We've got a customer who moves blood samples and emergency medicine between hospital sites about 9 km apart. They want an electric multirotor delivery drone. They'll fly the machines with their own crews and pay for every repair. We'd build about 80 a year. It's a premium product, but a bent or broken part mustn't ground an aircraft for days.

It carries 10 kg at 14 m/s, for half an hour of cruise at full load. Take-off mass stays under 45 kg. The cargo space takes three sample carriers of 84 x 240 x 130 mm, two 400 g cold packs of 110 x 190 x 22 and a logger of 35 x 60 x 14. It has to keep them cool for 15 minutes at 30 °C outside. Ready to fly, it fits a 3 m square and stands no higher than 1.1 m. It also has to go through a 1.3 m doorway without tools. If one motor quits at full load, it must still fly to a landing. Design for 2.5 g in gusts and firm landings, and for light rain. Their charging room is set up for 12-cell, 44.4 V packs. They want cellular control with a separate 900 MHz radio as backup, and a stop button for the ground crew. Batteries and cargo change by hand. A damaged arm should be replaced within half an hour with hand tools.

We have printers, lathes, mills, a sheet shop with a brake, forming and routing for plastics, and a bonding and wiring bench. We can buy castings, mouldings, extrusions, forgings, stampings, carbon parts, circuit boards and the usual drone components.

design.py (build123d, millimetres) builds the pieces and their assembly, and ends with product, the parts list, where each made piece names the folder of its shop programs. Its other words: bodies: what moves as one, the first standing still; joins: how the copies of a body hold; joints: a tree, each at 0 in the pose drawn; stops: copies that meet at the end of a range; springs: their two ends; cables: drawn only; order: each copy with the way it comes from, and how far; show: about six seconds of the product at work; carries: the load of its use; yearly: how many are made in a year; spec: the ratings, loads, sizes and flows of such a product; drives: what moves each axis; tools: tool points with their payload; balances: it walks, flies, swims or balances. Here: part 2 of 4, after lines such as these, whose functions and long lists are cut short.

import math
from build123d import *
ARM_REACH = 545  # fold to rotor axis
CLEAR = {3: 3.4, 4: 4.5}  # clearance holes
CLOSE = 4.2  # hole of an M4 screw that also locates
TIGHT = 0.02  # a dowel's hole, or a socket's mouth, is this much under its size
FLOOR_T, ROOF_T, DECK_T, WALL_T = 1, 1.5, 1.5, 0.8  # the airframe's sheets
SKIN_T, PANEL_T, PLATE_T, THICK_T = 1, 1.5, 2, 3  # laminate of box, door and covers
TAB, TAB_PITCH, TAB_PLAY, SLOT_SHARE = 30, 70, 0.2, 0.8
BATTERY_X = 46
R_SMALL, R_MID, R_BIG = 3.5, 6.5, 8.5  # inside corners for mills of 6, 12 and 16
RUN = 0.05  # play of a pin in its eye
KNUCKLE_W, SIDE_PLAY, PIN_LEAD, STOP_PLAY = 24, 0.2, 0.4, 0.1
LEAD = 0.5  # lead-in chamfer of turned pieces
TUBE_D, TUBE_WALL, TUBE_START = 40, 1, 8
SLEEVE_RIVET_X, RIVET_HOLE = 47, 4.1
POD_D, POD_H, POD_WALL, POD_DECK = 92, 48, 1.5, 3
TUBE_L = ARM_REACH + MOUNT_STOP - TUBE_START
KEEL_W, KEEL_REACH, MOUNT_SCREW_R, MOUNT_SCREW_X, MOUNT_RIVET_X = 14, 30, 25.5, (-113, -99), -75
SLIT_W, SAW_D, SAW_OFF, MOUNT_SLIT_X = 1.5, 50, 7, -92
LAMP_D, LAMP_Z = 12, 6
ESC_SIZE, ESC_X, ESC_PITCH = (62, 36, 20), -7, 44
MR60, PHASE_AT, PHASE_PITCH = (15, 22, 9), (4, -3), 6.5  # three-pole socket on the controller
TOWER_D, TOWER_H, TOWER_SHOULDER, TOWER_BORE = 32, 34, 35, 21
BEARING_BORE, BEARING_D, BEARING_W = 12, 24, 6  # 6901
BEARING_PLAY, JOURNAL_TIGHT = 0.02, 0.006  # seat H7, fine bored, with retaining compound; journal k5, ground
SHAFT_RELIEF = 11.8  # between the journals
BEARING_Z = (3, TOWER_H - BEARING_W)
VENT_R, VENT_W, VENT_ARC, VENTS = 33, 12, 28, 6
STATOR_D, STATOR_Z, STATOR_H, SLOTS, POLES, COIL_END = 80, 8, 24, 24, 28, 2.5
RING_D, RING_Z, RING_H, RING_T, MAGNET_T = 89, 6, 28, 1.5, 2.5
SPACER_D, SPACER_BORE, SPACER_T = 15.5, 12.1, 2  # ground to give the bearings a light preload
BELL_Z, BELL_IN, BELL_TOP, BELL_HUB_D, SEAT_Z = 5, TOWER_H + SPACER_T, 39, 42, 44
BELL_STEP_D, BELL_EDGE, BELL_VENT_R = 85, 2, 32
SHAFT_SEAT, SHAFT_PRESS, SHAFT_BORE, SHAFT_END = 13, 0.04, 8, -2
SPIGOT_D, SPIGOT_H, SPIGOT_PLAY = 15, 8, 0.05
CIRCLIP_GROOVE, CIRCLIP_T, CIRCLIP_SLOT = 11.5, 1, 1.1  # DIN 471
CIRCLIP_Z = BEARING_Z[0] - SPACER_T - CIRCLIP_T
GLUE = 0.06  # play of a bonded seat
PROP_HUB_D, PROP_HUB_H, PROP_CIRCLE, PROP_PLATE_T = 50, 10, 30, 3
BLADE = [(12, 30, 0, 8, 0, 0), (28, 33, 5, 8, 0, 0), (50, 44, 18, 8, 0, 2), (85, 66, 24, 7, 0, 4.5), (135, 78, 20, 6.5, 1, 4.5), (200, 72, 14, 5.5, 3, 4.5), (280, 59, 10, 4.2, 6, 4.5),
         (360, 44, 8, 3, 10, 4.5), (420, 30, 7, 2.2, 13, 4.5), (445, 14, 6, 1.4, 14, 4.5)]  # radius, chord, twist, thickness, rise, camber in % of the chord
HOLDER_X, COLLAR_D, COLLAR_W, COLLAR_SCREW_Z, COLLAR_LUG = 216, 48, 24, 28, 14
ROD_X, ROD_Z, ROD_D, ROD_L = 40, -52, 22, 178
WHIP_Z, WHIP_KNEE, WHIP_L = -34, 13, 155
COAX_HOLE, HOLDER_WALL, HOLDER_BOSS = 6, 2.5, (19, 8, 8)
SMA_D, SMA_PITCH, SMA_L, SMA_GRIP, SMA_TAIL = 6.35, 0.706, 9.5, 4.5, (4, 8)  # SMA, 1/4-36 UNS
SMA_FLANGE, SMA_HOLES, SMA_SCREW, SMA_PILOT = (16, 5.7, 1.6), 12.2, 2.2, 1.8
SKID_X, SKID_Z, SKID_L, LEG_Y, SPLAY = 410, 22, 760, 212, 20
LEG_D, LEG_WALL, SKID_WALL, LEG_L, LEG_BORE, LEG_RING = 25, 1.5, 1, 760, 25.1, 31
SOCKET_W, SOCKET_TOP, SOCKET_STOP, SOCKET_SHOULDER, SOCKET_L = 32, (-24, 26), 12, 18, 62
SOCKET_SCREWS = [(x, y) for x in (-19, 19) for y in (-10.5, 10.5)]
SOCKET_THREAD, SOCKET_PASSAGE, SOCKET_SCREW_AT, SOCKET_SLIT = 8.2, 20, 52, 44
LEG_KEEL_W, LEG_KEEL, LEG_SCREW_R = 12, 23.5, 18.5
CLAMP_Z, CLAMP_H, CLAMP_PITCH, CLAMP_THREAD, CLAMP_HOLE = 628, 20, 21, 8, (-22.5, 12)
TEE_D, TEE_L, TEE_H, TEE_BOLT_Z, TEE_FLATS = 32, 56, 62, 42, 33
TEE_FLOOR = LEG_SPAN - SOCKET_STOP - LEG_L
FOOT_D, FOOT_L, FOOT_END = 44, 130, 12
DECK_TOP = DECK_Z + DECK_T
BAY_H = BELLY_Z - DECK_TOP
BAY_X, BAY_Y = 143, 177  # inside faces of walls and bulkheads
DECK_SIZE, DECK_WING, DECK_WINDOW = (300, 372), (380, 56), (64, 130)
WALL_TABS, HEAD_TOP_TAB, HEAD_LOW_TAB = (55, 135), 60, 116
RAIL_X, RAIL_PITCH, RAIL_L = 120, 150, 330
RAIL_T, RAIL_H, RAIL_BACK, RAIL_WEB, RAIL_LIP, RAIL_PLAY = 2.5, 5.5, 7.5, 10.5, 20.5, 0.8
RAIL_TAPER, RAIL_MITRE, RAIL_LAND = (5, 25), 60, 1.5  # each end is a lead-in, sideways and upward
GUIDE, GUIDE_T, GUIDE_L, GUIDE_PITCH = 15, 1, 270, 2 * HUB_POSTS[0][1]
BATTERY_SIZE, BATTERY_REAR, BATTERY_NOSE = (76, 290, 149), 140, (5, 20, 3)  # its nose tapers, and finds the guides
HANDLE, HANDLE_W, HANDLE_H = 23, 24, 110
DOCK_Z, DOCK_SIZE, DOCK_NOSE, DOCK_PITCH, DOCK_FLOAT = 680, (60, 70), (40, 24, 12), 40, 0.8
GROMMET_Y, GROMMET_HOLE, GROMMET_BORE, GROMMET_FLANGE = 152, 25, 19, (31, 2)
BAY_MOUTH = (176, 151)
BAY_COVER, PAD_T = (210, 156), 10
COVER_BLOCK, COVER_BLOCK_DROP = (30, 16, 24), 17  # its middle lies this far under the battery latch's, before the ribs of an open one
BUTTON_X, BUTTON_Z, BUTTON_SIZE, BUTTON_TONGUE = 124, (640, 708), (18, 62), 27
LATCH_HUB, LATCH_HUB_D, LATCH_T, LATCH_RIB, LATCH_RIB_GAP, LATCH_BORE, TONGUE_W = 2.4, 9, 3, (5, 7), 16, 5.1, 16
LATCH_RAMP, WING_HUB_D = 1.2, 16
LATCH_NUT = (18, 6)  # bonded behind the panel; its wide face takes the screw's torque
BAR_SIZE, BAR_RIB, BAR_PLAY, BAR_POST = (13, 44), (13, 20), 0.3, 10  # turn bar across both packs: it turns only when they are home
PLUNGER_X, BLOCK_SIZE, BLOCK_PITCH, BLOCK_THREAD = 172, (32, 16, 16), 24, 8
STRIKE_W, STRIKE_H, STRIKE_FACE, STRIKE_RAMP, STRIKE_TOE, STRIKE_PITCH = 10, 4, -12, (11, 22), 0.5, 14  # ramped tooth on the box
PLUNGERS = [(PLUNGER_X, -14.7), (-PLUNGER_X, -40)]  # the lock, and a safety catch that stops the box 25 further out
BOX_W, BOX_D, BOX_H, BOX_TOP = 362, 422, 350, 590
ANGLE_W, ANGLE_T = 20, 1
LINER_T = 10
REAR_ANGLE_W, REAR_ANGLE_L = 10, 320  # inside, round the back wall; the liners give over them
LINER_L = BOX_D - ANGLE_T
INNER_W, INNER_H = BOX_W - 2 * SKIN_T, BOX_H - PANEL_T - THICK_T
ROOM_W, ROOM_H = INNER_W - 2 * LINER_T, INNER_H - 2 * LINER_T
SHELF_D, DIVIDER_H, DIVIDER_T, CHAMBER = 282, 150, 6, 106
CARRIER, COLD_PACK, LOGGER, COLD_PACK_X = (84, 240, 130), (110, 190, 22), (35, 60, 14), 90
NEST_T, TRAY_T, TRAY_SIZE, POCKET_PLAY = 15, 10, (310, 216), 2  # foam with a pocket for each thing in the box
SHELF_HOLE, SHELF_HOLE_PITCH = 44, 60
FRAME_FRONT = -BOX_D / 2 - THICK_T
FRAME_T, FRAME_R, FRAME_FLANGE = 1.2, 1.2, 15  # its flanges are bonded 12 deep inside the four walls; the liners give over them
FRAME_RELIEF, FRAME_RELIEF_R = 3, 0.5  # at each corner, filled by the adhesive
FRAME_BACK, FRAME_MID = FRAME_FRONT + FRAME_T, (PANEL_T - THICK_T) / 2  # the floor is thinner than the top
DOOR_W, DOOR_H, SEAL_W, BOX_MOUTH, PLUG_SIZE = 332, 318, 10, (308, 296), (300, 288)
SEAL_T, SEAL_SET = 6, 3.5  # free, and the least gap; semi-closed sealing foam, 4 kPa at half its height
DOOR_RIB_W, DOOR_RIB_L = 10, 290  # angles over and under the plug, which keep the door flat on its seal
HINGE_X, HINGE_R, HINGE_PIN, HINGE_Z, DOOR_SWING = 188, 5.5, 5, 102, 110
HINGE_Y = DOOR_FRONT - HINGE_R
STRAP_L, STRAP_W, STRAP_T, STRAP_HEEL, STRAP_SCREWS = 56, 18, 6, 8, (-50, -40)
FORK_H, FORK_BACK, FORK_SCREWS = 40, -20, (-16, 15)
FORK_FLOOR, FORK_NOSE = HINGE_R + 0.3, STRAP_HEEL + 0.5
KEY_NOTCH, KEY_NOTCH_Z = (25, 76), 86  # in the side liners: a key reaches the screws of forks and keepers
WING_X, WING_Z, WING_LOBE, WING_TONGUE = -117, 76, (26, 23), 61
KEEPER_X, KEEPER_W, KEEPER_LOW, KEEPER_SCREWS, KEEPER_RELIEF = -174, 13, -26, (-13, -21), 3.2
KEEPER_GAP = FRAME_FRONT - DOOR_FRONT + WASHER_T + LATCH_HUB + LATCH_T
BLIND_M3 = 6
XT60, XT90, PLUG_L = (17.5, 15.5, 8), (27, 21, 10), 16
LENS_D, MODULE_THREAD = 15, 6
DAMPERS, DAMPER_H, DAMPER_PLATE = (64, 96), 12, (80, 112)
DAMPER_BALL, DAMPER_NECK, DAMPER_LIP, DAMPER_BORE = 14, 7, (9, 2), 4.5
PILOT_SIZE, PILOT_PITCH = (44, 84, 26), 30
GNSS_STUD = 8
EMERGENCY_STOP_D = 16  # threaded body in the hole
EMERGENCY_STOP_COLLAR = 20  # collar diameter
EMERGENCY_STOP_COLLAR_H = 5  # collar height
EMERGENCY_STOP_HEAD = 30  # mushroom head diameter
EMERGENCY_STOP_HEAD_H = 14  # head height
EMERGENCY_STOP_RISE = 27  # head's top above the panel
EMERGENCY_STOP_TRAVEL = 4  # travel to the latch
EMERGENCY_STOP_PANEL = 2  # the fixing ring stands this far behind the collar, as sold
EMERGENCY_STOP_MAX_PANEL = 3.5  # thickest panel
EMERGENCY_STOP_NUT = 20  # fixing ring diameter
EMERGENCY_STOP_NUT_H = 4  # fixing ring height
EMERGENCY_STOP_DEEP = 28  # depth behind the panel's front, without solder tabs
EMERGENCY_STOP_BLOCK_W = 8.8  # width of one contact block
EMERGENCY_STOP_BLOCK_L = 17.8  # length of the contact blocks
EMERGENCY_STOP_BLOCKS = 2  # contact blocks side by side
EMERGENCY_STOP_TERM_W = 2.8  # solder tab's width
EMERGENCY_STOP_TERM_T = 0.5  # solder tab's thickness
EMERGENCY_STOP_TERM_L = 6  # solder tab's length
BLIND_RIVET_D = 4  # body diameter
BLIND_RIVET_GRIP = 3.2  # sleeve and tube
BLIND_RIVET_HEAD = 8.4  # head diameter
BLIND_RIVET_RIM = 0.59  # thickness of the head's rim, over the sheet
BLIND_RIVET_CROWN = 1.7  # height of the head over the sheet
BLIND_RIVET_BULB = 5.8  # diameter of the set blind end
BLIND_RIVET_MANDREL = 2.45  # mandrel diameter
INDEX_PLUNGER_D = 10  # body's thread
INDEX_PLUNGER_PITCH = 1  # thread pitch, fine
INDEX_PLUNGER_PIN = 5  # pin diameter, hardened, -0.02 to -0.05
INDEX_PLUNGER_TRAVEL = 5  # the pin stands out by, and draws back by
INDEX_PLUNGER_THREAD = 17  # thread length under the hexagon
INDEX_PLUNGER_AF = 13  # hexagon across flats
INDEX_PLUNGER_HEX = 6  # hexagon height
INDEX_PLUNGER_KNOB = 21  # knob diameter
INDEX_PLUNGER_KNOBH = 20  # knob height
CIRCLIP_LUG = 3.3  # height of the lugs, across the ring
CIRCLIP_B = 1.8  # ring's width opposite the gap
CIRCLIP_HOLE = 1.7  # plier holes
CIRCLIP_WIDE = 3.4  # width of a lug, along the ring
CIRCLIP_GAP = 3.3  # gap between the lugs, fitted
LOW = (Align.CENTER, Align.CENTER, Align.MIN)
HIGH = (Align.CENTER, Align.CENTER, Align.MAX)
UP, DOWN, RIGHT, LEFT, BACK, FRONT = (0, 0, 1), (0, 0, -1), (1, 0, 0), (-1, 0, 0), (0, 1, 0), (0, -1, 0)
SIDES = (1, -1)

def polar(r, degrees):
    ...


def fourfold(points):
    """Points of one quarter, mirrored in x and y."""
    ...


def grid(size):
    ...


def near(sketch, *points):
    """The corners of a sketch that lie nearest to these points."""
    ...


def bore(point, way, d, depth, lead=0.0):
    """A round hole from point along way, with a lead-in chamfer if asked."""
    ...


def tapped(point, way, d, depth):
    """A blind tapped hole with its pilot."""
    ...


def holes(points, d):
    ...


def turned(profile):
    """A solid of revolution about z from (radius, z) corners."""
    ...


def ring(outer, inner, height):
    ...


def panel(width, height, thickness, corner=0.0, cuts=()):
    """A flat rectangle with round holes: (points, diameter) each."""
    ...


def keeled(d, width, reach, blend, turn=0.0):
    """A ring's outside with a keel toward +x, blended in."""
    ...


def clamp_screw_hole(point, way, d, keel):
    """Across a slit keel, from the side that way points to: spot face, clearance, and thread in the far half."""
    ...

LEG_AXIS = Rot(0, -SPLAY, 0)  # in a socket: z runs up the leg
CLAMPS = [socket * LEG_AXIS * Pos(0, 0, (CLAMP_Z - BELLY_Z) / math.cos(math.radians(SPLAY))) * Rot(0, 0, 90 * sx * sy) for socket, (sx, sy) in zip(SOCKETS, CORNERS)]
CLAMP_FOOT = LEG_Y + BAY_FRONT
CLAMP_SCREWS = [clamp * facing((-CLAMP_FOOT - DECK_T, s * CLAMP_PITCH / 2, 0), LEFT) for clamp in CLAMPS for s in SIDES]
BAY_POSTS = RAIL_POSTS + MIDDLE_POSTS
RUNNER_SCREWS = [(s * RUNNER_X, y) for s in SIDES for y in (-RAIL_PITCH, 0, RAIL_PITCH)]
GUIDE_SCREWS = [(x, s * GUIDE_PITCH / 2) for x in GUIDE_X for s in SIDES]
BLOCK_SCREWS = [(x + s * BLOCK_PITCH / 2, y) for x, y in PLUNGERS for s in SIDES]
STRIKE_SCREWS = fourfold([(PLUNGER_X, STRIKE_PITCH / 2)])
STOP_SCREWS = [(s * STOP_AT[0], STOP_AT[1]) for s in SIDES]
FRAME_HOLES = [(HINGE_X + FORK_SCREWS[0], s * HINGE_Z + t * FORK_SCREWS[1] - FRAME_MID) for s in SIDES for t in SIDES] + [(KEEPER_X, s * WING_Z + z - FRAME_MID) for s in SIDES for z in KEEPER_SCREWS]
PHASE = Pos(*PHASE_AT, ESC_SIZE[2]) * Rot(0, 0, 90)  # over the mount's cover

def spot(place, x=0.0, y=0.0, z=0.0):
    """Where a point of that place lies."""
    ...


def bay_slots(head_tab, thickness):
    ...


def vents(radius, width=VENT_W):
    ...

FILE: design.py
def motor_bell_profile():
    """(radius, z) of the top from the propeller's seat, and of the inside from the rim."""
    r, seat, hub = POD_D / 2, (RING_D + GLUE) / 2, BELL_HUB_D / 2
    return ([(hub - LEAD, SEAT_Z), (hub, SEAT_Z - LEAD), (hub, BELL_TOP), (r - BELL_EDGE, BELL_TOP), (r, BELL_TOP - BELL_EDGE)],
            [(seat + LEAD, BELL_Z), (seat, BELL_Z + LEAD), (seat, RING_Z + RING_H), (BELL_STEP_D / 2, RING_Z + RING_H), (BELL_STEP_D / 2, BELL_IN), (SHAFT_SEAT / 2, BELL_IN)])


def make_motor_bell():
    top, inside = motor_bell_profile()
    with BuildPart() as bell:
        add(turned(top + [(POD_D / 2, BELL_Z)] + inside + [(SHAFT_SEAT / 2, SEAT_Z)]))
        extrude(Pos(0, 0, BELL_IN) * vents(BELL_VENT_R), amount=BELL_TOP - BELL_IN, dir=UP, mode=Mode.SUBTRACT)
        with PolarLocations(PROP_CIRCLE / 2, 4, 45):
            Cylinder(2, SEAT_Z, align=LOW, mode=Mode.SUBTRACT)  # M4
    return bell.part


def motor_shaft_profile():
    """(radius, z) from the lower end: two journals with a relief between, the bell's press seat, and the head that centres the propeller."""
    r, press, head, top = (BEARING_BORE + JOURNAL_TIGHT) / 2, (SHAFT_SEAT + SHAFT_PRESS) / 2, (SPIGOT_D - SPIGOT_PLAY) / 2, SEAT_Z + SPIGOT_H
    lower, upper = BEARING_Z[0] + BEARING_W, BEARING_Z[1]
    return [(r - LEAD, SHAFT_END), (r, SHAFT_END + LEAD), (r, lower), (SHAFT_RELIEF / 2, lower + 1), (SHAFT_RELIEF / 2, upper - 1), (r, upper), (r, BELL_IN + LEAD), (press, BELL_IN + 2),
            (press, SEAT_Z), (head, SEAT_Z), (head, top - LEAD), (head - LEAD, top)]


def make_motor_shaft():
    with BuildPart() as shaft:
        add(turned(motor_shaft_profile() + [(SHAFT_BORE / 2, SEAT_Z + SPIGOT_H), (SHAFT_BORE / 2, SHAFT_END)]))
        with Locations((0, 0, CIRCLIP_Z + CIRCLIP_T - CIRCLIP_SLOT)):
            add(ring(SPIGOT_D, CIRCLIP_GROOVE, CIRCLIP_SLOT), mode=Mode.SUBTRACT)
    return shaft.part


def make_bearing_spacer():
    return ring(SPACER_D, SPACER_BORE, SPACER_T)


def make_propeller_plate():
    with BuildPart() as plate:
        add(ring(BELL_HUB_D, SHAFT_BORE, PROP_PLATE_T))
        with PolarLocations(PROP_CIRCLE / 2, 4, 45):
            Cylinder(CLEAR[4] / 2, PROP_PLATE_T, align=LOW, mode=Mode.SUBTRACT)
    return plate.part


def make_stator():
    r = STATOR_D / 2
    with BuildPart() as stator:
        with BuildSketch():  # laminations: hub, spokes, yoke, teeth and their shoes
            Circle(r)
            Circle(r - 1.5, mode=Mode.SUBTRACT)
            with PolarLocations(r, SLOTS, 180 / SLOTS):
                Rectangle(5, 2, mode=Mode.SUBTRACT)
            with PolarLocations(r - 7.5, SLOTS):
                Rectangle(13, 3.6)
            Circle(r - 13)
            Circle(r - 16.5, mode=Mode.SUBTRACT)
            with PolarLocations(TOWER_D / 2 + 5, VENTS):
                Rectangle(7, 4)
            Circle(TOWER_D / 2 + 2.5)
            Circle(TOWER_D / 2, mode=Mode.SUBTRACT)
        extrude(amount=STATOR_H)
        with Locations((0, 0, STATOR_H / 2)), PolarLocations(r - 7.2, SLOTS):  # coils
            Box(10, 6.8, STATOR_H + 2 * COIL_END)
    return stator.part


def make_magnet_ring():
    with BuildPart() as rotor:
        add(ring(RING_D, RING_D - 2 * RING_T, RING_H))
        with Locations((0, 0, RING_H / 2)), PolarLocations(RING_D / 2 - RING_T - MAGNET_T / 2 + 0.1, POLES):
            Box(MAGNET_T + 0.2, 7.5, STATOR_H + 1)
    return rotor.part


def propeller(hand):
    """Two twisted blades on a hub; hand 1 lifts when it turns anticlockwise, seen from above."""
    sections = []
    for r, chord, twist, thick, rise, camber in BLADE:
        plane = Plane((r, 0, PROP_HUB_H / 2 + rise), x_dir=(0, hand, 0), z_dir=(hand, 0, 0)) * Rot(0, 0, twist)
        outline = [(1, 0.2), (0.62, 0.42 * thick), (0.22, 0.5 * thick), (0, -0.1 * thick), (0.22, -0.5 * thick), (0.62, -0.3 * thick), (1, -0.4)]  # share of the chord from the nose, height
        points = [((0.42 - share) * chord, high + camber / 100 * chord * (4 * share * (1 - share) - 0.5)) for share, high in outline]
        with BuildSketch() as foil:
            with BuildLine():
                Spline(*points)
                Line(points[-1], points[0])
            make_face()
        sections.append(plane * foil.sketch)
    with BuildPart() as blade:
        loft(sections)
    with BuildPart() as prop:
        Cylinder(PROP_HUB_D / 2, PROP_HUB_H, align=LOW, rotation=(0, 0, 90))
        with PolarLocations(0, 2):
            add(blade.part)
        bore((0, 0, 0), UP, SPIGOT_D, PROP_HUB_H)
        with PolarLocations(PROP_CIRCLE / 2, 4, 45):
            Cylinder(CLEAR[4] / 2, PROP_HUB_H, align=LOW, mode=Mode.SUBTRACT)
    return prop.part


def make_propeller_cw():
    return propeller(-1)


def make_propeller_ccw():
    return propeller(1)


# ================================================================ antenna holders
def holder(length, width, low, jack_x):
    """A split collar on the arm tube, with a hollow foot. The antenna's jack is screwed on from outside, its pigtail fed in ahead of it."""
    with BuildPart() as piece:
        with BuildSketch(Plane.XY.offset(low)):
            with Locations((jack_x / 2, 0)):
                RectangleRounded(length, width, 8)
        extrude(amount=-low - 12)
        fillet(piece.edges().group_by(Axis.Z)[0], 3)
        Cylinder(COLLAR_D / 2, COLLAR_W, rotation=(0, 90, 0))
        with Locations((0, 0, COLLAR_SCREW_Z - 3)):
            Box(COLLAR_W / 2, COLLAR_LUG, 16)
        fillet(piece.edges().filter_by(Axis.Y).group_by(Axis.Z)[-1], 4)
        bore((-length, 0, 0), RIGHT, TUBE_D + 0.2, 2 * length)
        with BuildSketch(Plane.XY.offset(low + HOLDER_WALL)):  # cable room
            with Locations((jack_x / 2, 0)):
                RectangleRounded(length - 2 * HOLDER_WALL, width - 2 * HOLDER_WALL, 8 - HOLDER_WALL)
        extrude(amount=-low - HOLDER_WALL, mode=Mode.SUBTRACT)
        with BuildSketch(Plane.XY.offset(low + HOLDER_WALL)):
            with Locations((jack_x, 0)):
                SlotOverall(*HOLDER_BOSS[:2])
        extrude(amount=HOLDER_BOSS[2] - HOLDER_WALL)
        Box(2 * COLLAR_W, SLIT_W, COLLAR_D, align=LOW, mode=Mode.SUBTRACT)
        bore((0, COLLAR_LUG / 2, COLLAR_SCREW_Z), FRONT, CLEAR[3], COLLAR_LUG)
        bore((jack_x, 0, low), UP, SMA_TAIL[0] + 0.5, HOLDER_BOSS[2])
        for s in SIDES:
            bore((jack_x + s * SMA_HOLES / 2, 0, low), UP, SMA_PILOT, HOLDER_BOSS[2])  # the screws cut their own thread
    return piece.part


def make_rod_holder():
    return holder(ROD_X + 32, 28, ROD_Z, ROD_X)


def make_whip_holder():
    return holder(COLLAR_W - 2, 22, WHIP_Z, 0)


# ================================================================ landing gear
def leg_point(down, out):
    """In a socket's side view: a point so far down the leg, and so far outboard of its axis."""
    x, _, z = spot(LEG_AXIS, out, 0, -down)
    return x, z


def make_leg_socket():
    leg = Plane(LEG_AXIS)
    with BuildPart() as socket:
        with BuildSketch(Plane.XZ):  # wedge under the hub
            Polygon((SOCKET_TOP[0], 0), (SOCKET_TOP[0], -11), leg_point(SOCKET_SHOULDER, -LEG_RING / 2 - 0.5), leg_point(SOCKET_SHOULDER, LEG_KEEL + 0.5), (SOCKET_TOP[1], 0), align=None)
        extrude(amount=SOCKET_W / 2, both=True)
        with BuildSketch(leg.offset(-SOCKET_SHOULDER)):
            add(keeled(LEG_RING, LEG_KEEL_W, LEG_KEEL, R_MID))
        extrude(amount=SOCKET_SHOULDER - SOCKET_L)
        bore(spot(LEG_AXIS, z=-SOCKET_L), leg.z_dir, LEG_BORE, SOCKET_L - SOCKET_STOP, 0.6)
        bore(spot(LEG_AXIS, z=-SOCKET_L), leg.z_dir, SOCKET_PASSAGE, 2 * SOCKET_L)
        with BuildSketch(Plane.XZ):  # sawn slit
            SlotCenterPoint(leg_point(SOCKET_L, LEG_KEEL + SAW_OFF), leg_point(SOCKET_SLIT, LEG_KEEL + SAW_OFF), SAW_D)
        extrude(amount=SLIT_W / 2, both=True, mode=Mode.SUBTRACT)
        clamp_screw_hole(spot(LEG_AXIS, LEG_SCREW_R, 0, -SOCKET_SCREW_AT), BACK, 4, LEG_KEEL_W)
        for x, y in SOCKET_SCREWS:
            tapped((x, y, 0), DOWN, 4, SOCKET_THREAD)
    return socket.part


def make_leg_clamp():
    with BuildPart() as clamp:
        with BuildSketch():
            add(keeled(LEG_RING, LEG_KEEL_W, LEG_KEEL, R_MID))
            Rectangle(CLAMP_FOOT, LEG_RING, align=(Align.MAX, Align.CENTER))
            holes([(CLAMP_HOLE[0], 0)], CLAMP_HOLE[1])
            Rectangle(LEG_RING, SLIT_W, align=(Align.MIN, Align.CENTER), mode=Mode.SUBTRACT)
        extrude(amount=CLAMP_H / 2, both=True)
        bore((0, 0, CLAMP_H / 2), DOWN, LEG_BORE, CLAMP_H, 0.6)
        clamp_screw_hole((LEG_SCREW_R, 0, 0), BACK, 4, LEG_KEEL_W)
        for s in SIDES:
            tapped((-CLAMP_FOOT, s * CLAMP_PITCH / 2, 0), RIGHT, 4, CLAMP_THREAD)
    return clamp.part


def make_tee():
    with BuildPart() as tee:
        Cylinder(TEE_D / 2 + 0.2, TEE_L, rotation=(90, 0, 0))
        Cylinder(TEE_D / 2, TEE_H, align=LOW)
        Cylinder(5, TEE_FLATS, rotation=(0, 90, 0))
        with Locations((0, 0, TEE_BOLT_Z)):
            Cylinder(5, TEE_FLATS, rotation=(90, 0, 0))
        bore((0, TEE_L / 2, 0), FRONT, LEG_D + 0.3, TEE_L, 0.6)
        bore((0, 0, TEE_H), DOWN, LEG_D + 0.3, TEE_H - TEE_FLOOR, 0.6)
        bore((TEE_FLATS / 2, 0, 0), LEFT, CLEAR[4], TEE_FLATS)
        bore((0, TEE_FLATS / 2, TEE_BOLT_Z), FRONT, CLEAR[4], TEE_FLATS)
    return tee.part


def make_foot():
    with BuildPart() as foot:
        with Locations((0, 0, FOOT_END)):
            Cylinder(FOOT_D / 2, FOOT_L, align=HIGH)
        fillet(foot.edges().group_by(Axis.Z)[-1], 14)
        fillet(foot.edges().group_by(Axis.Z)[0], 5)
        bore((0, 0, 0), DOWN, LEG_D + 0.1, FOOT_L)
    return foot.part


def make_arm_tube():
    with BuildPart() as tube:
        add(ring(TUBE_D, TUBE_D - 2 * TUBE_WALL, TUBE_L), rotation=(0, 90, 0))
        for x in (SLEEVE_RIVET_X, ARM_REACH + MOUNT_RIVET_X):
            bore((x - TUBE_START, 0, 0), BACK, RIVET_HOLE, TUBE_D)
        for x in (HOLDER_X, HOLDER_X + ROD_X):  # over the jack of a whip, and of a rod
            bore((x - TUBE_START, 0, 0), DOWN, COAX_HOLE, TUBE_D)
    return tube.part


def make_leg_tube():
    with BuildPart() as tube:
        add(ring(LEG_D, LEG_D - 2 * LEG_WALL, LEG_L))
        bore((0, LEG_D, TEE_BOLT_Z - TEE_FLOOR), FRONT, 4.1, 2 * LEG_D)
    return tube.part


def make_skid_tube():
    with BuildPart() as tube:
        Cylinder(LEG_D / 2, SKID_L, rotation=(90, 0, 0))
        bore((0, SKID_L / 2, 0), FRONT, LEG_D - 2 * SKID_WALL, SKID_L)
        for s in SIDES:
            bore((LEG_D, s * LEG_Y, 0), LEFT, 4.1, 2 * LEG_D)
    return tube.part


# ================================================================ battery bay
def make_deck():
    with BuildPart() as deck:
        with BuildSketch() as flat:
            Rectangle(*DECK_SIZE)
            with Locations((0, sum(y for _, y in PLUNGERS) / 2)):
                Rectangle(*DECK_WING)
            fillet(flat.vertices(), 5)
            holes(BAY_POSTS + STOP_SCREWS, CLOSE)
            holes(GUIDE_SCREWS, CLEAR[4])
            holes(BLOCK_SCREWS, CLEAR[3])
            holes(PLUNGERS, INDEX_PLUNGER_D + 0.5)
            bay_slots(HEAD_LOW_TAB, DECK_T)
            with Locations(*fourfold([(BATTERY_X, RAIL_PITCH / 2)])):  # air for the batteries
                RectangleRounded(*DECK_WINDOW, 20, mode=Mode.SUBTRACT)
        extrude(amount=DECK_T)
    return deck.part


def bulkhead():
    """Closes the bay; its ears reach out to the leg clamps. Its origin is the middle of the lower edge."""
    side, ear = BAY_X + 3.5, CLAMPS[0].position.X + 18
    half = [(side, 0), (ear + 4, 12), (ear - 8, 48), (side, 62), (side, BAY_H)]
    with BuildSketch() as outline:
        Polygon(*half, *[(-x, y) for x, y in half[::-1]], align=None)
        fillet(near(outline, *[(s * x, y) for x, y in half[1:4] for s in SIDES]), 8)
        with Locations((HEAD_LOW_TAB, 0), (-HEAD_LOW_TAB, 0)):
            Rectangle(TAB, 2 * DECK_T)
        with Locations((HEAD_TOP_TAB, BAY_H), (-HEAD_TOP_TAB, BAY_H)):
            Rectangle(TAB, 2 * FLOOR_T)
        holes([(s.position.X, s.position.Z - DECK_TOP) for s in CLAMP_SCREWS if s.position.Y > 0], CLEAR[4])
    return outline.sketch


def make_front_bulkhead():
    with BuildPart() as head:
        with BuildSketch():
            add(bulkhead())
            RectangleRounded(BAY_MOUTH[0], 2 * BAY_MOUTH[1], 3, mode=Mode.SUBTRACT)
            holes([(s * BUTTON_X, z - DECK_TOP) for s in SIDES for z in BUTTON_Z], CLOSE)
        extrude(amount=DECK_T)
    return head.part


def make_rear_bulkhead():
    with BuildPart() as head:
        with BuildSketch():
            add(bulkhead())
            holes([(s * BATTERY_X + t * DOCK_PITCH / 2, DOCK_Z - DECK_TOP) for s in SIDES for t in SIDES], CLEAR[3])
            with Locations((0, 27), (0, BAY_H - 27)), GridLocations(24, 0, 8, 1):  # cooling slots
                SlotOverall(34, 15, rotation=90, mode=Mode.SUBTRACT)
        extrude(amount=DECK_T)
    return head.part


def make_bay_wall():
    with BuildPart() as wall:
        with BuildSketch():
            Rectangle(2 * BAY_Y - TAB_PLAY, BAY_H, align=(Align.CENTER, Align.MIN))
            with Locations(*[(s * y, -DECK_T) for y in WALL_TABS for s in SIDES]):
                Rectangle(TAB, BAY_H + DECK_T + FLOOR_T, align=(Align.CENTER, Align.MIN))
        extrude(amount=WALL_T)
    return wall.part


def make_battery_guide():
    with BuildPart() as guide:
        Box(GUIDE_L, GUIDE, GUIDE, align=LOW)
        with Locations((0, 0, GUIDE_T)):
            Box(GUIDE_L, GUIDE - 2 * GUIDE_T, GUIDE, align=LOW, mode=Mode.SUBTRACT)
        for s in SIDES:
            bore((s * GUIDE_PITCH / 2, 0, 0), UP, CLEAR[4], GUIDE_T)
    return guide.part


RAIL_SECTION = [(-RAIL_BACK, 0), (RAIL_WEB, 0), (RAIL_WEB, RAIL_H - RAIL_T), (RAIL_LIP, RAIL_H - RAIL_T), (RAIL_LIP, RAIL_H),
                (RAIL_WEB - RAIL_T, RAIL_H), (RAIL_WEB - RAIL_T, RAIL_T), (-RAIL_BACK, RAIL_T)]
RAIL_FOOT = RAIL_L / 2 - (RAIL_H - RAIL_LAND) * math.tan(math.radians(RAIL_MITRE))  # where the mitre meets the flange's underside


def make_rail():
    """One Z section serves twice: hanging under the deck, and standing on the box, lip over lip."""
    end, (inward, along) = RAIL_L / 2, RAIL_TAPER
    with BuildPart() as rail:
        with BuildSketch(Plane.XZ):
            Polygon(*RAIL_SECTION, align=None)
        extrude(amount=end, both=True)
        with BuildSketch(Plane.YZ):  # the mitre makes a ramp under the lip
            for s in SIDES:
                Polygon(*[(s * RAIL_FOOT, 0), (s * end, 0), (s * end, RAIL_H - RAIL_LAND)][::s], align=None)
        extrude(amount=RAIL_LIP, both=True, mode=Mode.SUBTRACT)
        with BuildSketch():  # the lip is drawn in toward each end
            for s in SIDES:
                Polygon(*[(RAIL_LIP, s * (end - along)), (RAIL_LIP, s * end), (RAIL_LIP - inward, s * end)][::s], align=None)
        extrude(amount=RAIL_H, mode=Mode.SUBTRACT)
        for y in (-RAIL_PITCH, 0, RAIL_PITCH):
            bore((0, y, 0), UP, CLOSE, RAIL_T)
    return rail.part


def make_plunger_block():
    with BuildPart() as block:
        Box(*BLOCK_SIZE, align=LOW)
        fillet(block.edges().filter_by(Axis.Z), 5)
        bore((0, 0, 0), UP, INDEX_PLUNGER_D, BLOCK_SIZE[2])  # M10 x 1
        for s in SIDES:
            tapped((s * BLOCK_PITCH / 2, 0, 0), UP, 3, BLOCK_THREAD)
    return block.part


def make_strike():
    """Its ramp lifts a plunger as the box is pushed in, and the pin snaps down before its face."""
    crest, toe = STRIKE_RAMP
    with BuildPart() as strike:
        with BuildSketch(Plane.YZ):
            Polygon((STRIKE_FACE, 0), (toe, 0), (toe, STRIKE_TOE), (crest, STRIKE_H), (STRIKE_FACE, STRIKE_H), align=None)
        extrude(amount=STRIKE_W / 2, both=True)
        for s in SIDES:
            bore((0, s * STRIKE_PITCH / 2, 0), UP, 3, STRIKE_H)  # M3
    return strike.part


def make_bay_cover():
    return panel(*BAY_COVER, THICK_T, 6)


def make_cover_pad():
    """Centres the cover in the mouth, clear of the handles. Its slot takes the ribs of the shut battery latch: over an open one the cover won't go on."""
    with BuildPart() as pad:
        with BuildSketch():
            RectangleRounded(BAY_MOUTH[0] - 1, BAY_MOUTH[1] - 1, 5)
            with GridLocations(2 * BATTERY_X, 0, 2, 1):
                RectangleRounded(HANDLE_W + 4, HANDLE_H + 6, 3, mode=Mode.SUBTRACT)
            with Locations((0, DOCK_Z - DECK_TOP - BAY_MOUTH[1] / 2)):
                SlotOverall(BAR_SIZE[1] + 2, PAD_T, mode=Mode.SUBTRACT)
            with Locations((0, DOCK_Z - COVER_BLOCK_DROP - DECK_TOP - BAY_MOUTH[1] / 2)):
                Rectangle(COVER_BLOCK[0] + 1, COVER_BLOCK[1] + 1, mode=Mode.SUBTRACT)
        extrude(amount=PAD_T)
    return pad.part


def make_cover_block():
    """Meets a rib of the open battery latch, so that the cover can't be forced shut over it."""
    return panel(*COVER_BLOCK)


def tongued(blade, tongue):
    """A blade with a tongue toward -x."""
    with BuildSketch() as plan:
        add(blade)
        Rectangle(tongue, TONGUE_W, align=(Align.MAX, Align.CENTER))
        fillet(plan.vertices().filter_by(lambda v: abs(v.Y) < TONGUE_W / 2 + 0.01 and (abs(v.X) < 24 or v.X < 0.01 - tongue)), R_SMALL)
    return plan.sketch


def turn_latch(plan, hub, rib, rib_h, ramp=0.0):
    """A blade on a hub, with two finger ribs; a ramp round its back lets it ride onto what it holds."""
    with BuildPart() as latch:
        extrude(Pos(0, 0, LATCH_HUB) * plan, amount=LATCH_T)
        if ramp:
            chamfer(latch.edges().group_by(Axis.Z)[0], ramp)
        Cylinder(hub / 2, LATCH_HUB, align=LOW)
        with BuildSketch(Plane.XY.offset(LATCH_HUB + LATCH_T)):
            with GridLocations(0, rib + LATCH_RIB_GAP, 1, 2):
                SlotOverall(rib, LATCH_RIB[0], rotation=90)
        extrude(amount=rib_h)
        bore((0, 0, 0), UP, LATCH_BORE, LATCH_HUB + LATCH_T)
    return latch.part


def make_battery_latch():
    with BuildSketch() as blade:
        SlotOverall(BAR_SIZE[1], BAR_SIZE[0], rotation=90)
    return turn_latch(blade.sketch, LATCH_HUB_D, *BAR_RIB, LATCH_RAMP)


def make_latch_nut():
    return ring(LATCH_NUT[0], 4, LATCH_NUT[1])  # M4


def make_turn_button():
    with BuildSketch() as blade:
        SlotOverall(BUTTON_SIZE[1], BUTTON_SIZE[0], rotation=90)
    return turn_latch(tongued(blade.sketch, BUTTON_TONGUE), LATCH_HUB_D, 20, LATCH_RIB[1], LATCH_RAMP)


# ================================================================ cargo box
def make_wing_latch():
    with BuildSketch() as blade:
        with GridLocations(0, 2 * WING_LOBE[1], 1, 2):
            Circle(WING_LOBE[0])
    return turn_latch(tongued(blade.sketch, WING_TONGUE), WING_HUB_D, 36, LATCH_RIB[1])


def make_box_top():
    return panel(BOX_W, BOX_D, THICK_T, 0, [(RUNNER_SCREWS, CLOSE), (STRIKE_SCREWS, CLEAR[3])])


def make_box_floor():
    return panel(BOX_W, BOX_D, PANEL_T)


def make_box_side():
    return panel(BOX_D, INNER_H, SKIN_T)


def make_box_back():
    return panel(BOX_W, BOX_H, SKIN_T)


def frame_face(flange=0.0):
    """The frame's face as far as its bends; with the developed width of a flange, its blank."""
    edge = FRAME_R + FRAME_T - flange
    with BuildSketch() as face:
        Rectangle(INNER_W - 2 * edge, INNER_H - 2 * FRAME_RELIEF)
        Rectangle(INNER_W - 2 * FRAME_RELIEF, INNER_H - 2 * edge)
        fillet(near(face, *grid((INNER_W - 2 * FRAME_RELIEF, INNER_H - 2 * FRAME_RELIEF))), FRAME_RELIEF_R)
        with Locations((0, -FRAME_MID)):
            RectangleRounded(*BOX_MOUTH, 4, mode=Mode.SUBTRACT)
    return face.sketch

def make_box_frame():
    with BuildPart() as frame:
        with BuildSketch():
            add(frame_face())
            holes(FRAME_HOLES, CLEAR[3])
        extrude(amount=FRAME_T)
        for plane, across, along in ((Plane.XZ, INNER_W, INNER_H), (Plane.YZ, INNER_H, INNER_W)):
            outer, inner, tip = across / 2, across / 2 - FRAME_T, FRAME_T - FRAME_FLANGE
            with BuildSketch(plane):  # two opposite flanges with their bends
                with BuildLine():
                    Polyline((inner, -FRAME_R), (inner, tip), (outer, tip), (outer, -FRAME_R))
                    Line((inner - FRAME_R, 0), (inner - FRAME_R, FRAME_T))
                    for r in (FRAME_R, FRAME_R + FRAME_T):
                        CenterArc((inner - FRAME_R, -FRAME_R), r, 0, 90)
                make_face()
                mirror(about=Plane.YZ)
            extrude(amount=along / 2 - FRAME_RELIEF, both=True)
    return frame.part


def angle_bar(width, length):
    """Its outer corner lies on the y axis."""
    with BuildPart() as angle:
        with BuildSketch(Plane.XZ):
            Rectangle(width, ANGLE_T, align=Align.MIN)
            Rectangle(ANGLE_T, width, align=Align.MIN)
        extrude(amount=length / 2, both=True)
    return angle.part


def make_edge_angle():
    """On the top edges the holes take the screws of the strikes."""
    with BuildPart() as angle:
        add(angle_bar(ANGLE_W, BOX_D + 2 * SKIN_T))
        for s in SIDES:
            bore((BOX_W / 2 + ANGLE_T - PLUNGER_X, s * STRIKE_PITCH / 2, 0), UP, CLEAR[3], ANGLE_T)
    return angle.part


def make_rear_angle():
    return angle_bar(REAR_ANGLE_W, REAR_ANGLE_L)


def make_top_liner():
    with BuildPart() as liner:
        with BuildSketch():
            Rectangle(INNER_W, LINER_L)
            holes(RUNNER_SCREWS, 18)
            with GridLocations(INNER_W, 0, 2, 1):  # room for the heads of the strikes' screws
                RectangleRounded(24, STRIKE_PITCH + 10, 3, mode=Mode.SUBTRACT)
        extrude(amount=LINER_T)
    return liner.part


def make_floor_liner():
    return panel(INNER_W, LINER_L, LINER_T)


def make_side_liner():
    with BuildPart() as liner:
        with BuildSketch():
            Rectangle(LINER_L, ROOM_H)
            with Locations(*[(-LINER_L / 2, s * KEY_NOTCH_Z) for s in SIDES]):
                RectangleRounded(2 * KEY_NOTCH[0], KEY_NOTCH[1], 10, mode=Mode.SUBTRACT)
        extrude(amount=LINER_T)
    return liner.part


def make_back_liner():
    return panel(ROOM_W, ROOM_H, LINER_T)


def pockets(size, corner, xs):
    with Locations(*[(x, 0) for x in xs]):
        RectangleRounded(size[0] + POCKET_PLAY, size[1] + POCKET_PLAY, corner, mode=Mode.SUBTRACT)


def make_nest():
    """Keeps the three carriers under the middle of the aircraft."""
    with BuildPart() as nest:
        with BuildSketch():
            Rectangle(ROOM_W, SHELF_D)
            pockets(CARRIER, 12, (-CHAMBER, 0, CHAMBER))
        extrude(amount=NEST_T)
    return nest.part


def make_divider():
    return panel(SHELF_D, DIVIDER_H, DIVIDER_T)


def make_shelf():
    """Carries the cold packs; cold air sinks through its holes into the three chambers."""
    return panel(ROOM_W, SHELF_D, SKIN_T, 3, [(fourfold([(CHAMBER, 0), (CHAMBER, SHELF_HOLE_PITCH), (0, SHELF_HOLE_PITCH)]), SHELF_HOLE)])


def make_tray():
    with BuildPart() as tray:
        with BuildSketch():
            RectangleRounded(*TRAY_SIZE, 20)
            pockets(COLD_PACK, 14, (-COLD_PACK_X, COLD_PACK_X))
            pockets(LOGGER, 4, (0,))
            holes(fourfold([(0, SHELF_HOLE_PITCH)]), SHELF_HOLE)
        extrude(amount=TRAY_T)
    return tray.part


def make_door():
    return panel(DOOR_W, DOOR_H, PLATE_T, 8, [([(WING_X, s * WING_Z) for s in SIDES], CLOSE), ([(HINGE_X + x, s * HINGE_Z) for x in STRAP_SCREWS for s in SIDES], CLEAR[3])])


def make_door_rib():
    return angle_bar(DOOR_RIB_W, DOOR_RIB_L)


def make_door_plug():
    with BuildPart() as plug:
        with BuildSketch():
            RectangleRounded(*PLUG_SIZE, 6)
            holes([(WING_X, s * WING_Z) for s in SIDES], LATCH_NUT[0] + 2)
            with Locations(*[(PLUG_SIZE[0] / 2, s * HINGE_Z) for s in SIDES]):
                SlotOverall(42, 18, mode=Mode.SUBTRACT)
        extrude(amount=LINER_T)
    return plug.part


def make_door_seal():
    with BuildPart() as seal:
        with BuildSketch():
            RectangleRounded(DOOR_W - 1, DOOR_H - 1, 8)
            RectangleRounded(DOOR_W - 1 - 2 * SEAL_W, DOOR_H - 1 - 2 * SEAL_W, 4, mode=Mode.SUBTRACT)
        extrude(amount=SEAL_T)
    return seal.part


def make_hinge_fork():
    back, ear = FRAME_FRONT - HINGE_Y, HINGE_R + 0.5
    with BuildPart() as fork:
        with BuildSketch() as plan:
            Polygon((FORK_BACK, back), (FORK_BACK, -1), (-ear, -ear), (FORK_NOSE, -ear), (FORK_NOSE, back), align=None)
            fillet(near(plan, (-ear, -ear), (FORK_NOSE, -ear)), HINGE_R)
        extrude(amount=FORK_H / 2, both=True)
        with Locations((0, FORK_FLOOR, 0)):  # the strap's heel stops on this slot's floor
            Box(STRAP_L, STRAP_L, STRAP_W + 2 * SIDE_PLAY, align=(Align.CENTER, Align.MAX, Align.CENTER), mode=Mode.SUBTRACT)
        bore((0, 0, FORK_H / 2), DOWN, HINGE_PIN - TIGHT, FORK_H)
        for s in SIDES:
            tapped((FORK_SCREWS[0], back, s * FORK_SCREWS[1]), FRONT, 3, BLIND_M3)
    return fork.part


def make_hinge_strap():
    touch = Vector(polar(HINGE_R, 90 - DOOR_SWING))
    heel = Vector(polar(FORK_FLOOR - RUN, 90 - DOOR_SWING)) + Vector(polar(STRAP_HEEL, -DOOR_SWING))
    face = HINGE_R - STRAP_T
    with BuildPart() as strap:
        with BuildSketch() as plan:
            with BuildLine():
                Polyline((0, HINGE_R), (-STRAP_L, HINGE_R), (-STRAP_L, face), (-20, face), heel, touch)
                RadiusArc(touch, (0, HINGE_R), -HINGE_R)
            make_face()
            fillet(near(plan, (-20, face)), 12)
        extrude(amount=STRAP_W / 2, both=True)
        bore((0, 0, STRAP_W / 2), DOWN, HINGE_PIN + RUN, STRAP_W)
        for x in STRAP_SCREWS:
            bore((x, HINGE_R, 0), FRONT, CLEAR[3], STRAP_T)
    return strap.part


def make_keeper():
    """The latch's tongue drops in behind its lip, which draws the door onto the seal. Its back lies on y = 0."""
    seat, front = -TONGUE_W / 2, -KEEPER_GAP - 4
    with BuildPart() as keeper:
        with BuildSketch(Plane.YZ):
            Polygon((0, KEEPER_LOW), (0, seat), (-KEEPER_GAP, seat), (-KEEPER_GAP, 2), (-KEEPER_GAP - 1.8, -seat), (front, -seat), (front, KEEPER_LOW), align=None)
        extrude(amount=KEEPER_W / 2, both=True)
        bore((KEEPER_W / 2, -KEEPER_GAP, seat), LEFT, KEEPER_RELIEF, KEEPER_W)
        for z in KEEPER_SCREWS:
            tapped((0, 0, z), FRONT, 3, BLIND_M3)
    return keeper.part


# ================================================================ bought units
def module(size, pitch, lens=False):
    """A cased unit, held by two M3 screws from below."""
    with BuildPart() as case:
        Box(*size, align=LOW)
        fillet(case.edges().filter_by(Axis.Z), 3)
        chamfer(case.edges().group_by(Axis.Z)[-1], 1)
        if lens:
            Cylinder(LENS_D / 2, 5, align=HIGH)
        for s in SIDES:
            bore((s * pitch / 2, 0, 0), UP, 3, MODULE_THREAD + 1)
    return case.part


def make_flight_controller():
    with BuildPart() as pilot:
        add(module(PILOT_SIZE, PILOT_PITCH))
        with Locations((0, 0, PILOT_SIZE[2])):  # damped cube of the inertial units
            Box(36, 36, 12, align=LOW)
    return pilot.part


def make_speed_controller():
    with BuildPart() as controller:
        add(module(ESC_SIZE, ESC_PITCH).moved(Pos(ESC_X, 0, 0)))
        add(power_socket(MR60).moved(PHASE))
    return controller.part


def make_gnss_antenna():
    with BuildPart() as antenna:
        Cylinder(28, 20, align=LOW)
        fillet(antenna.edges().group_by(Axis.Z)[-1], 9)
        Cylinder(2, GNSS_STUD, align=HIGH)
    return antenna.part


def make_antenna_jack():
    with BuildPart() as jack:
        with BuildSketch():
            SlotOverall(*SMA_FLANGE[:2])
            holes(grid((SMA_HOLES, 0)), 2.6)
        extrude(amount=-SMA_FLANGE[2])
        Cylinder(SMA_D / 2, SMA_L, align=HIGH)
        Cylinder(SMA_TAIL[0] / 2, SMA_TAIL[1], align=LOW)
    return jack.part


def make_rod_antenna():
    with BuildPart() as rod:
        Cylinder(ROD_D / 2, ROD_L, align=HIGH)
        fillet(rod.edges().group_by(Axis.Z)[0], 6)
        bore((0, 0, 0), DOWN, SMA_D, SMA_GRIP)
    return rod.part


def make_whip_base():
    with BuildPart() as base:
        Cylinder(6.5, WHIP_KNEE + 8, align=HIGH)
        with Locations((-3.05, 0, 3.05 - WHIP_KNEE)):
            Box(12, 6.1, 14, align=(Align.MIN, Align.CENTER, Align.MAX), mode=Mode.SUBTRACT)
        with Locations((0, 0, -WHIP_KNEE)):
            Cylinder(1.25, 8, rotation=(90, 0, 0))
        bore((0, 0, 0), DOWN, SMA_D, SMA_GRIP)
    return base.part


def make_whip():
    with BuildPart() as whip:
        with Locations((0, 0, -WHIP_KNEE - 10.5)):
            Cone(5, 6.5, WHIP_L - WHIP_KNEE - 10.5, align=HIGH)
        fillet(whip.edges().group_by(Axis.Z)[0], 3)
        with BuildSketch(Plane.XZ):
            with Locations((0, -WHIP_KNEE - 7)):
                SlotCenterToCenter(14, 6, rotation=90)
            holes([(0, -WHIP_KNEE)], 2.55)
        extrude(amount=3, both=True)
    return whip.part


def make_lamp():
    with BuildPart() as lamp:
        Cylinder(11, 6, align=LOW)
        fillet(lamp.edges().group_by(Axis.Z)[-1], 5)
        Cylinder(LAMP_D / 2, 8, align=HIGH)
    return lamp.part


def make_battery():
    wide, long, high = BATTERY_SIZE
    with BuildPart() as pack:
        for y, less in ((0, 2), (BATTERY_NOSE[1], 0), (long, 0)):
            with BuildSketch(Plane.XZ.offset(y)):
                with Locations((0, high / 2)):
                    RectangleRounded(wide - less * BATTERY_NOSE[0], high - less * BATTERY_NOSE[2], 4)
        loft(ruled=True)
        with BuildSketch(Plane.YZ):  # handle
            with Locations((-long, high / 2)):
                RectangleRounded(2 * HANDLE, HANDLE_H, 10)
                RectangleRounded(2 * HANDLE - 14, HANDLE_H - 16, 5, mode=Mode.SUBTRACT)
        extrude(amount=HANDLE_W / 2, both=True)
        with Locations((0, 0, DOCK_Z - DECK_TOP)):  # recess with the contacts
            Box(DOCK_NOSE[0] + 2 * DOCK_FLOAT, 2 * DOCK_NOSE[2] + 1, DOCK_NOSE[1] + 2 * DOCK_FLOAT, mode=Mode.SUBTRACT)
    return pack.part


def make_battery_dock():
    deep = BAY_Y - BATTERY_REAR
    with BuildPart() as dock:
        Box(*DOCK_SIZE, deep, align=LOW)
        Box(*DOCK_NOSE[:2], deep + DOCK_NOSE[2], align=LOW)
        chamfer(dock.edges().group_by(Axis.Z)[-1], 2)
        for s in SIDES:
            bore((s * DOCK_PITCH / 2, 0, 0), UP, 3, MODULE_THREAD + 1)
    return dock.part


def power_socket(size):
    """A keyed socket that lies on the board; its mouth is at x = 0."""
    with BuildPart() as socket:
        Box(*size, align=(Align.MAX, Align.CENTER, Align.MIN))
        add(plug_nose(size, TIGHT), mode=Mode.SUBTRACT)
    return socket.part


def plug_nose(size, less=0.0):
    with BuildPart() as nose:
        with Locations((0, 0, size[2] / 2)):
            Box(8, size[1] - 2 - less, size[2] - 2 - less, align=(Align.MAX, Align.CENTER, Align.CENTER))
        chamfer(nose.edges().filter_by(Axis.X).group_by(Axis.Y)[0], 2)
    return nose.part


def power_plug(size):
    with BuildPart() as plug:
        Box(PLUG_L, *size[1:], align=(Align.MIN, Align.CENTER, Align.MIN))
        add(plug_nose(size))
    return plug.part


def container(size, corner):
    with BuildPart() as box:
        Box(*size, align=LOW)
        fillet(box.edges().filter_by(Axis.Z), corner)
        fillet(box.edges().group_by(Axis.Z)[-1], corner / 2)
    return box.part


def make_damper():
    """A hollow ball; the neck at each end snaps into a plate."""
    lip, lip_h = DAMPER_LIP
    with BuildPart() as damper:
        with Locations((0, 0, DAMPER_H / 2)):
            Sphere(DAMPER_BALL / 2)
            Box(DAMPER_BALL, DAMPER_BALL, DAMPER_H, mode=Mode.INTERSECT)
            Cylinder(lip / 2, DAMPER_H)
            Cylinder(DAMPER_NECK / 2, DAMPER_H + 2 * ROOF_T)
            with Locations(*[(0, 0, s * (DAMPER_H / 2 + ROOF_T + lip_h / 2)) for s in SIDES]):
                Cylinder(lip / 2, lip_h)
            Sphere(DAMPER_BALL / 2 - 1.5, mode=Mode.SUBTRACT)
            Cylinder(DAMPER_BORE / 2, 2 * DAMPER_H, mode=Mode.SUBTRACT)
    return damper.part


def make_grommet():
    d, high = GROMMET_FLANGE
    with BuildPart() as grommet:
        with Locations((0, 0, high / 2), (0, 0, -FLOOR_T - high / 2)):
            Cylinder(d / 2, high)
        fillet(grommet.edges().filter_by(GeomType.CIRCLE), 0.4 * high)
        Cylinder(GROMMET_HOLE / 2, FLOOR_T, align=HIGH)
        bore((0, 0, high), DOWN, GROMMET_BORE, FLOOR_T + 2 * high)
        fillet(grommet.edges().filter_by(GeomType.CIRCLE).filter_by(lambda e: abs(e.radius - GROMMET_BORE / 2) < 0.01), 0.2 * high)
    return grommet.part


def make_emergency_stop_body():
    with BuildPart() as body:
        Cylinder(EMERGENCY_STOP_COLLAR / 2, EMERGENCY_STOP_COLLAR_H, align=(Align.CENTER, Align.CENTER, Align.MIN))
        fillet(body.edges().group_by(Axis.Z)[-1], 1.2)
        Cylinder(EMERGENCY_STOP_D / 2, EMERGENCY_STOP_MAX_PANEL + EMERGENCY_STOP_NUT_H + 2, rotation=(180, 0, 0), align=(Align.CENTER, Align.CENTER, Align.MIN))
        with Locations((0, 0, EMERGENCY_STOP_COLLAR_H)):
            Cylinder(0.41 * EMERGENCY_STOP_D + 0.15, 2 * EMERGENCY_STOP_TRAVEL + 2, mode=Mode.SUBTRACT)  # the head's stem slides here
    return body.part


def make_emergency_stop_head():
    with BuildPart() as head:
        with Locations((0, 0, EMERGENCY_STOP_RISE - EMERGENCY_STOP_HEAD_H / 2)):
            Cylinder(EMERGENCY_STOP_HEAD / 2, EMERGENCY_STOP_HEAD_H)
        fillet(head.edges().group_by(Axis.Z)[-1], 0.5 * EMERGENCY_STOP_HEAD_H)
        fillet(head.edges().group_by(Axis.Z)[0], 1.5)
        with Locations((0, 0, EMERGENCY_STOP_COLLAR_H - 0.8)):
            Cylinder(0.41 * EMERGENCY_STOP_D, EMERGENCY_STOP_RISE - EMERGENCY_STOP_COLLAR_H - 2, align=(Align.CENTER, Align.CENTER, Align.MIN))
        with BuildSketch(Plane.XY.offset(EMERGENCY_STOP_RISE)):  # arrows that show the way to turn
            for a in (0, 120, 240):
                SlotArc(CenterArc((0, 0), 0.19 * EMERGENCY_STOP_HEAD, a, 60), 0.035 * EMERGENCY_STOP_HEAD)
                with Locations(Pos(polar(0.19 * EMERGENCY_STOP_HEAD, a)) * Rot(0, 0, a + 30)):
                    RegularPolygon(0.07 * EMERGENCY_STOP_HEAD, 3)
        extrude(amount=-0.7, mode=Mode.SUBTRACT)
    return head.part


def make_emergency_stop_nut():
    with BuildPart() as nut:
        with Locations((0, 0, -EMERGENCY_STOP_PANEL - EMERGENCY_STOP_NUT_H / 2)):
            Cylinder(EMERGENCY_STOP_NUT / 2, EMERGENCY_STOP_NUT_H)
            with PolarLocations(EMERGENCY_STOP_NUT / 2, 12):
                Cylinder(0.05 * EMERGENCY_STOP_NUT, EMERGENCY_STOP_NUT_H, mode=Mode.SUBTRACT)
            Cylinder(EMERGENCY_STOP_D / 2, EMERGENCY_STOP_NUT_H, mode=Mode.SUBTRACT)
    return nut.part


def make_emergency_stop_contacts():
    top = -EMERGENCY_STOP_MAX_PANEL - EMERGENCY_STOP_NUT_H - 2
    with BuildPart() as contacts:
        with Locations((0, 0, top - 3)):
            Box(EMERGENCY_STOP_COLLAR, EMERGENCY_STOP_COLLAR, 6)  # coupling on the body's end
        fillet(contacts.edges().filter_by(Axis.Z), 2)
        with Locations((0, 0, (top - 6 - EMERGENCY_STOP_DEEP) / 2)):
            with GridLocations(EMERGENCY_STOP_BLOCK_W, 0, EMERGENCY_STOP_BLOCKS, 1):
                Box(EMERGENCY_STOP_BLOCK_W - 0.3, EMERGENCY_STOP_BLOCK_L, EMERGENCY_STOP_DEEP + top - 6)
        with Locations((0, 0, -EMERGENCY_STOP_DEEP - EMERGENCY_STOP_TERM_L / 2)):
            with GridLocations(EMERGENCY_STOP_BLOCK_W, EMERGENCY_STOP_BLOCK_L - 1.6 * EMERGENCY_STOP_TERM_W, EMERGENCY_STOP_BLOCKS, 2):
                Box(EMERGENCY_STOP_TERM_W, EMERGENCY_STOP_TERM_T, EMERGENCY_STOP_TERM_L)
    return contacts.part


def make_blind_rivet_body():
    bore, back = BLIND_RIVET_MANDREL / 2, -BLIND_RIVET_GRIP
    with BuildPart() as body:
        with BuildSketch(Plane.XZ):
            with BuildLine():
                Polyline((BLIND_RIVET_HEAD / 2, BLIND_RIVET_RIM), (BLIND_RIVET_HEAD / 2, 0), (BLIND_RIVET_D / 2, 0), (BLIND_RIVET_D / 2, back))
                Spline((BLIND_RIVET_D / 2, back), (BLIND_RIVET_BULB / 2, back - 0.4 * BLIND_RIVET_D), (0.54 * BLIND_RIVET_D, back - BLIND_RIVET_D), tangents=((1, 0), (-0.2, -1)))  # swollen by the mandrel
                Polyline((0.54 * BLIND_RIVET_D, back - BLIND_RIVET_D), (bore, back - BLIND_RIVET_D), (bore, BLIND_RIVET_CROWN))
                ThreePointArc((bore, BLIND_RIVET_CROWN), (0.32 * BLIND_RIVET_HEAD, BLIND_RIVET_RIM + 0.72 * (BLIND_RIVET_CROWN - BLIND_RIVET_RIM)), (BLIND_RIVET_HEAD / 2, BLIND_RIVET_RIM))
            make_face()
        revolve(axis=Axis.Z)
    return body.part


def make_blind_rivet_mandrel():
    top, tail = 0.3 * BLIND_RIVET_CROWN, -BLIND_RIVET_GRIP - BLIND_RIVET_D
    with BuildPart() as mandrel:
        with Locations((0, 0, (top + tail) / 2)):
            Cylinder(BLIND_RIVET_MANDREL / 2, top - tail)  # broken off inside the head
        with Locations((0, 0, tail - 0.2 * BLIND_RIVET_D)):
            Cylinder(0.46 * BLIND_RIVET_D, 0.4 * BLIND_RIVET_D)
        fillet(mandrel.edges().group_by(Axis.Z)[0], 0.25 * BLIND_RIVET_D)
    return mandrel.part


def make_index_plunger_body():
    with BuildPart() as body:
        Cylinder(INDEX_PLUNGER_D / 2, INDEX_PLUNGER_THREAD, align=(Align.CENTER, Align.CENTER, Align.MAX))
        chamfer(body.edges().group_by(Axis.Z)[0], 0.6 * INDEX_PLUNGER_PITCH)
        with BuildSketch():
            RegularPolygon(INDEX_PLUNGER_AF / 2, 6, major_radius=False)
        extrude(amount=INDEX_PLUNGER_HEX)
        Cylinder(INDEX_PLUNGER_PIN / 2 + 0.03, 4 * INDEX_PLUNGER_THREAD, mode=Mode.SUBTRACT)
    return body.part


def make_index_plunger_plunger():
    low, r = INDEX_PLUNGER_HEX + 0.3, INDEX_PLUNGER_KNOB / 2  # the knob's underside
    with BuildPart() as plunger:
        with Locations((0, 0, -INDEX_PLUNGER_THREAD - INDEX_PLUNGER_TRAVEL)):
            Cylinder(INDEX_PLUNGER_PIN / 2, INDEX_PLUNGER_THREAD + INDEX_PLUNGER_TRAVEL + low + 1, align=(Align.CENTER, Align.CENTER, Align.MIN))
        chamfer(plunger.edges().group_by(Axis.Z)[0], 0.08 * INDEX_PLUNGER_PIN)
        with BuildSketch(Plane.XZ):
            with BuildLine():
                neck = Spline((0.62 * r, low), (0.94 * r, low + 0.55 * INDEX_PLUNGER_KNOBH), tangents=((-0.1, 1), (1, 0.9)))
                rim = ThreePointArc(neck @ 1, (r, low + 0.65 * INDEX_PLUNGER_KNOBH), (0.93 * r, low + 0.76 * INDEX_PLUNGER_KNOBH))
                crown = Spline(rim @ 1, (0, low + INDEX_PLUNGER_KNOBH), tangents=((-0.6, 0.5), (-1, 0)))
                Polyline(crown @ 1, (0, low), neck @ 0)
            make_face()
        revolve(axis=Axis.Z)
    return plunger.part


def make_circlip():
    inner = CIRCLIP_GROOVE / 2  # it sits on the groove's floor
    across = CIRCLIP_GAP / 2 + CIRCLIP_WIDE / 2  # from the middle to a plier hole
    with BuildPart() as ring:
        with BuildSketch() as flat:
            with Locations((0, 0.2 * CIRCLIP_B)):
                Circle(inner + 0.8 * CIRCLIP_B)  # off centre: the ring thins towards its lugs
            with Locations((-across, -0.6 * inner), (across, -0.6 * inner)):
                Rectangle(CIRCLIP_WIDE, inner + CIRCLIP_LUG, align=(Align.CENTER, Align.MAX))
            Circle(inner + CIRCLIP_LUG, mode=Mode.INTERSECT)
            Circle(inner, mode=Mode.SUBTRACT)
            Rectangle(CIRCLIP_GAP, inner + 2 * CIRCLIP_LUG, align=(Align.CENTER, Align.MAX), mode=Mode.SUBTRACT)
            fillet(flat.vertices(), 0.15 * CIRCLIP_B)
            down = math.sqrt((inner + CIRCLIP_LUG - CIRCLIP_HOLE) ** 2 - across**2)
            with Locations((-across, -down), (across, -down)):
                Circle(CIRCLIP_HOLE / 2, mode=Mode.SUBTRACT)  # for the pliers
        extrude(amount=CIRCLIP_T)
    return ring.part


# ================================================================ standard parts
HEADS = {"button": {3: (5.7, 1.65, 2), 4: (7.6, 2.2, 2.5)}, "cap": {3: (5.5, 3, 2.5), 4: (7, 4, 3)}}  # diameter, height, key


def screw(kind, d, length):
    head, high, key = HEADS[kind][d]
    crown = [(head / 2, 0.15 * high), (0.45 * head, 0.4 * high), (0.36 * head, 0.75 * high), (0.24 * head, high)] if kind == "button" else [(head / 2, 0.9 * high), (0.45 * head, high)]
    with BuildPart() as piece:
        add(turned([(0, -length), (0.38 * d, -length), (d / 2, 0.12 * d - length), (d / 2, 0), (head / 2, 0), *crown, (0, high)]))
        with BuildSketch(Plane.XY.offset(high)):
            RegularPolygon(key / 2, 6, major_radius=False)
        extrude(amount=-0.55 * high, mode=Mode.SUBTRACT)
    return piece.part


def nut(d):
    flats, high, collar = {3: (5.5, 2.4, 4), 4: (7, 3.2, 5), 5: (8, 4.7, 6.2)}[d]
    with BuildPart() as piece:
        with BuildSketch():
            RegularPolygon(flats / 2, 6, major_radius=False)
        extrude(amount=high)
        Cylinder(0.47 * flats, collar, align=LOW)
        bore((0, 0, 0), UP, d, collar)
    return piece.part


def dowel(d, length):
    with BuildPart() as pin:
        Cylinder(d / 2, length, align=LOW)
        chamfer(pin.edges().filter_by(GeomType.CIRCLE), d / 10)
    return pin.part


def make_tapping_screw():
    return turned([(0, -6.5), (0.2, -6.5), (SMA_SCREW / 2, -4.7), (SMA_SCREW / 2, 0), (2.1, 0), (2.1, 1.1), (1.4, 1.8), (0, 1.8)])


SHOULDER_SCREWS = {5: (4, 8, 3, 2, 9, 4, 2.5), 6: (5, 9.5, 3.86, 2.4, 10, 4.5, 3)}  # thread and its length, neck and its length, head and its height, key
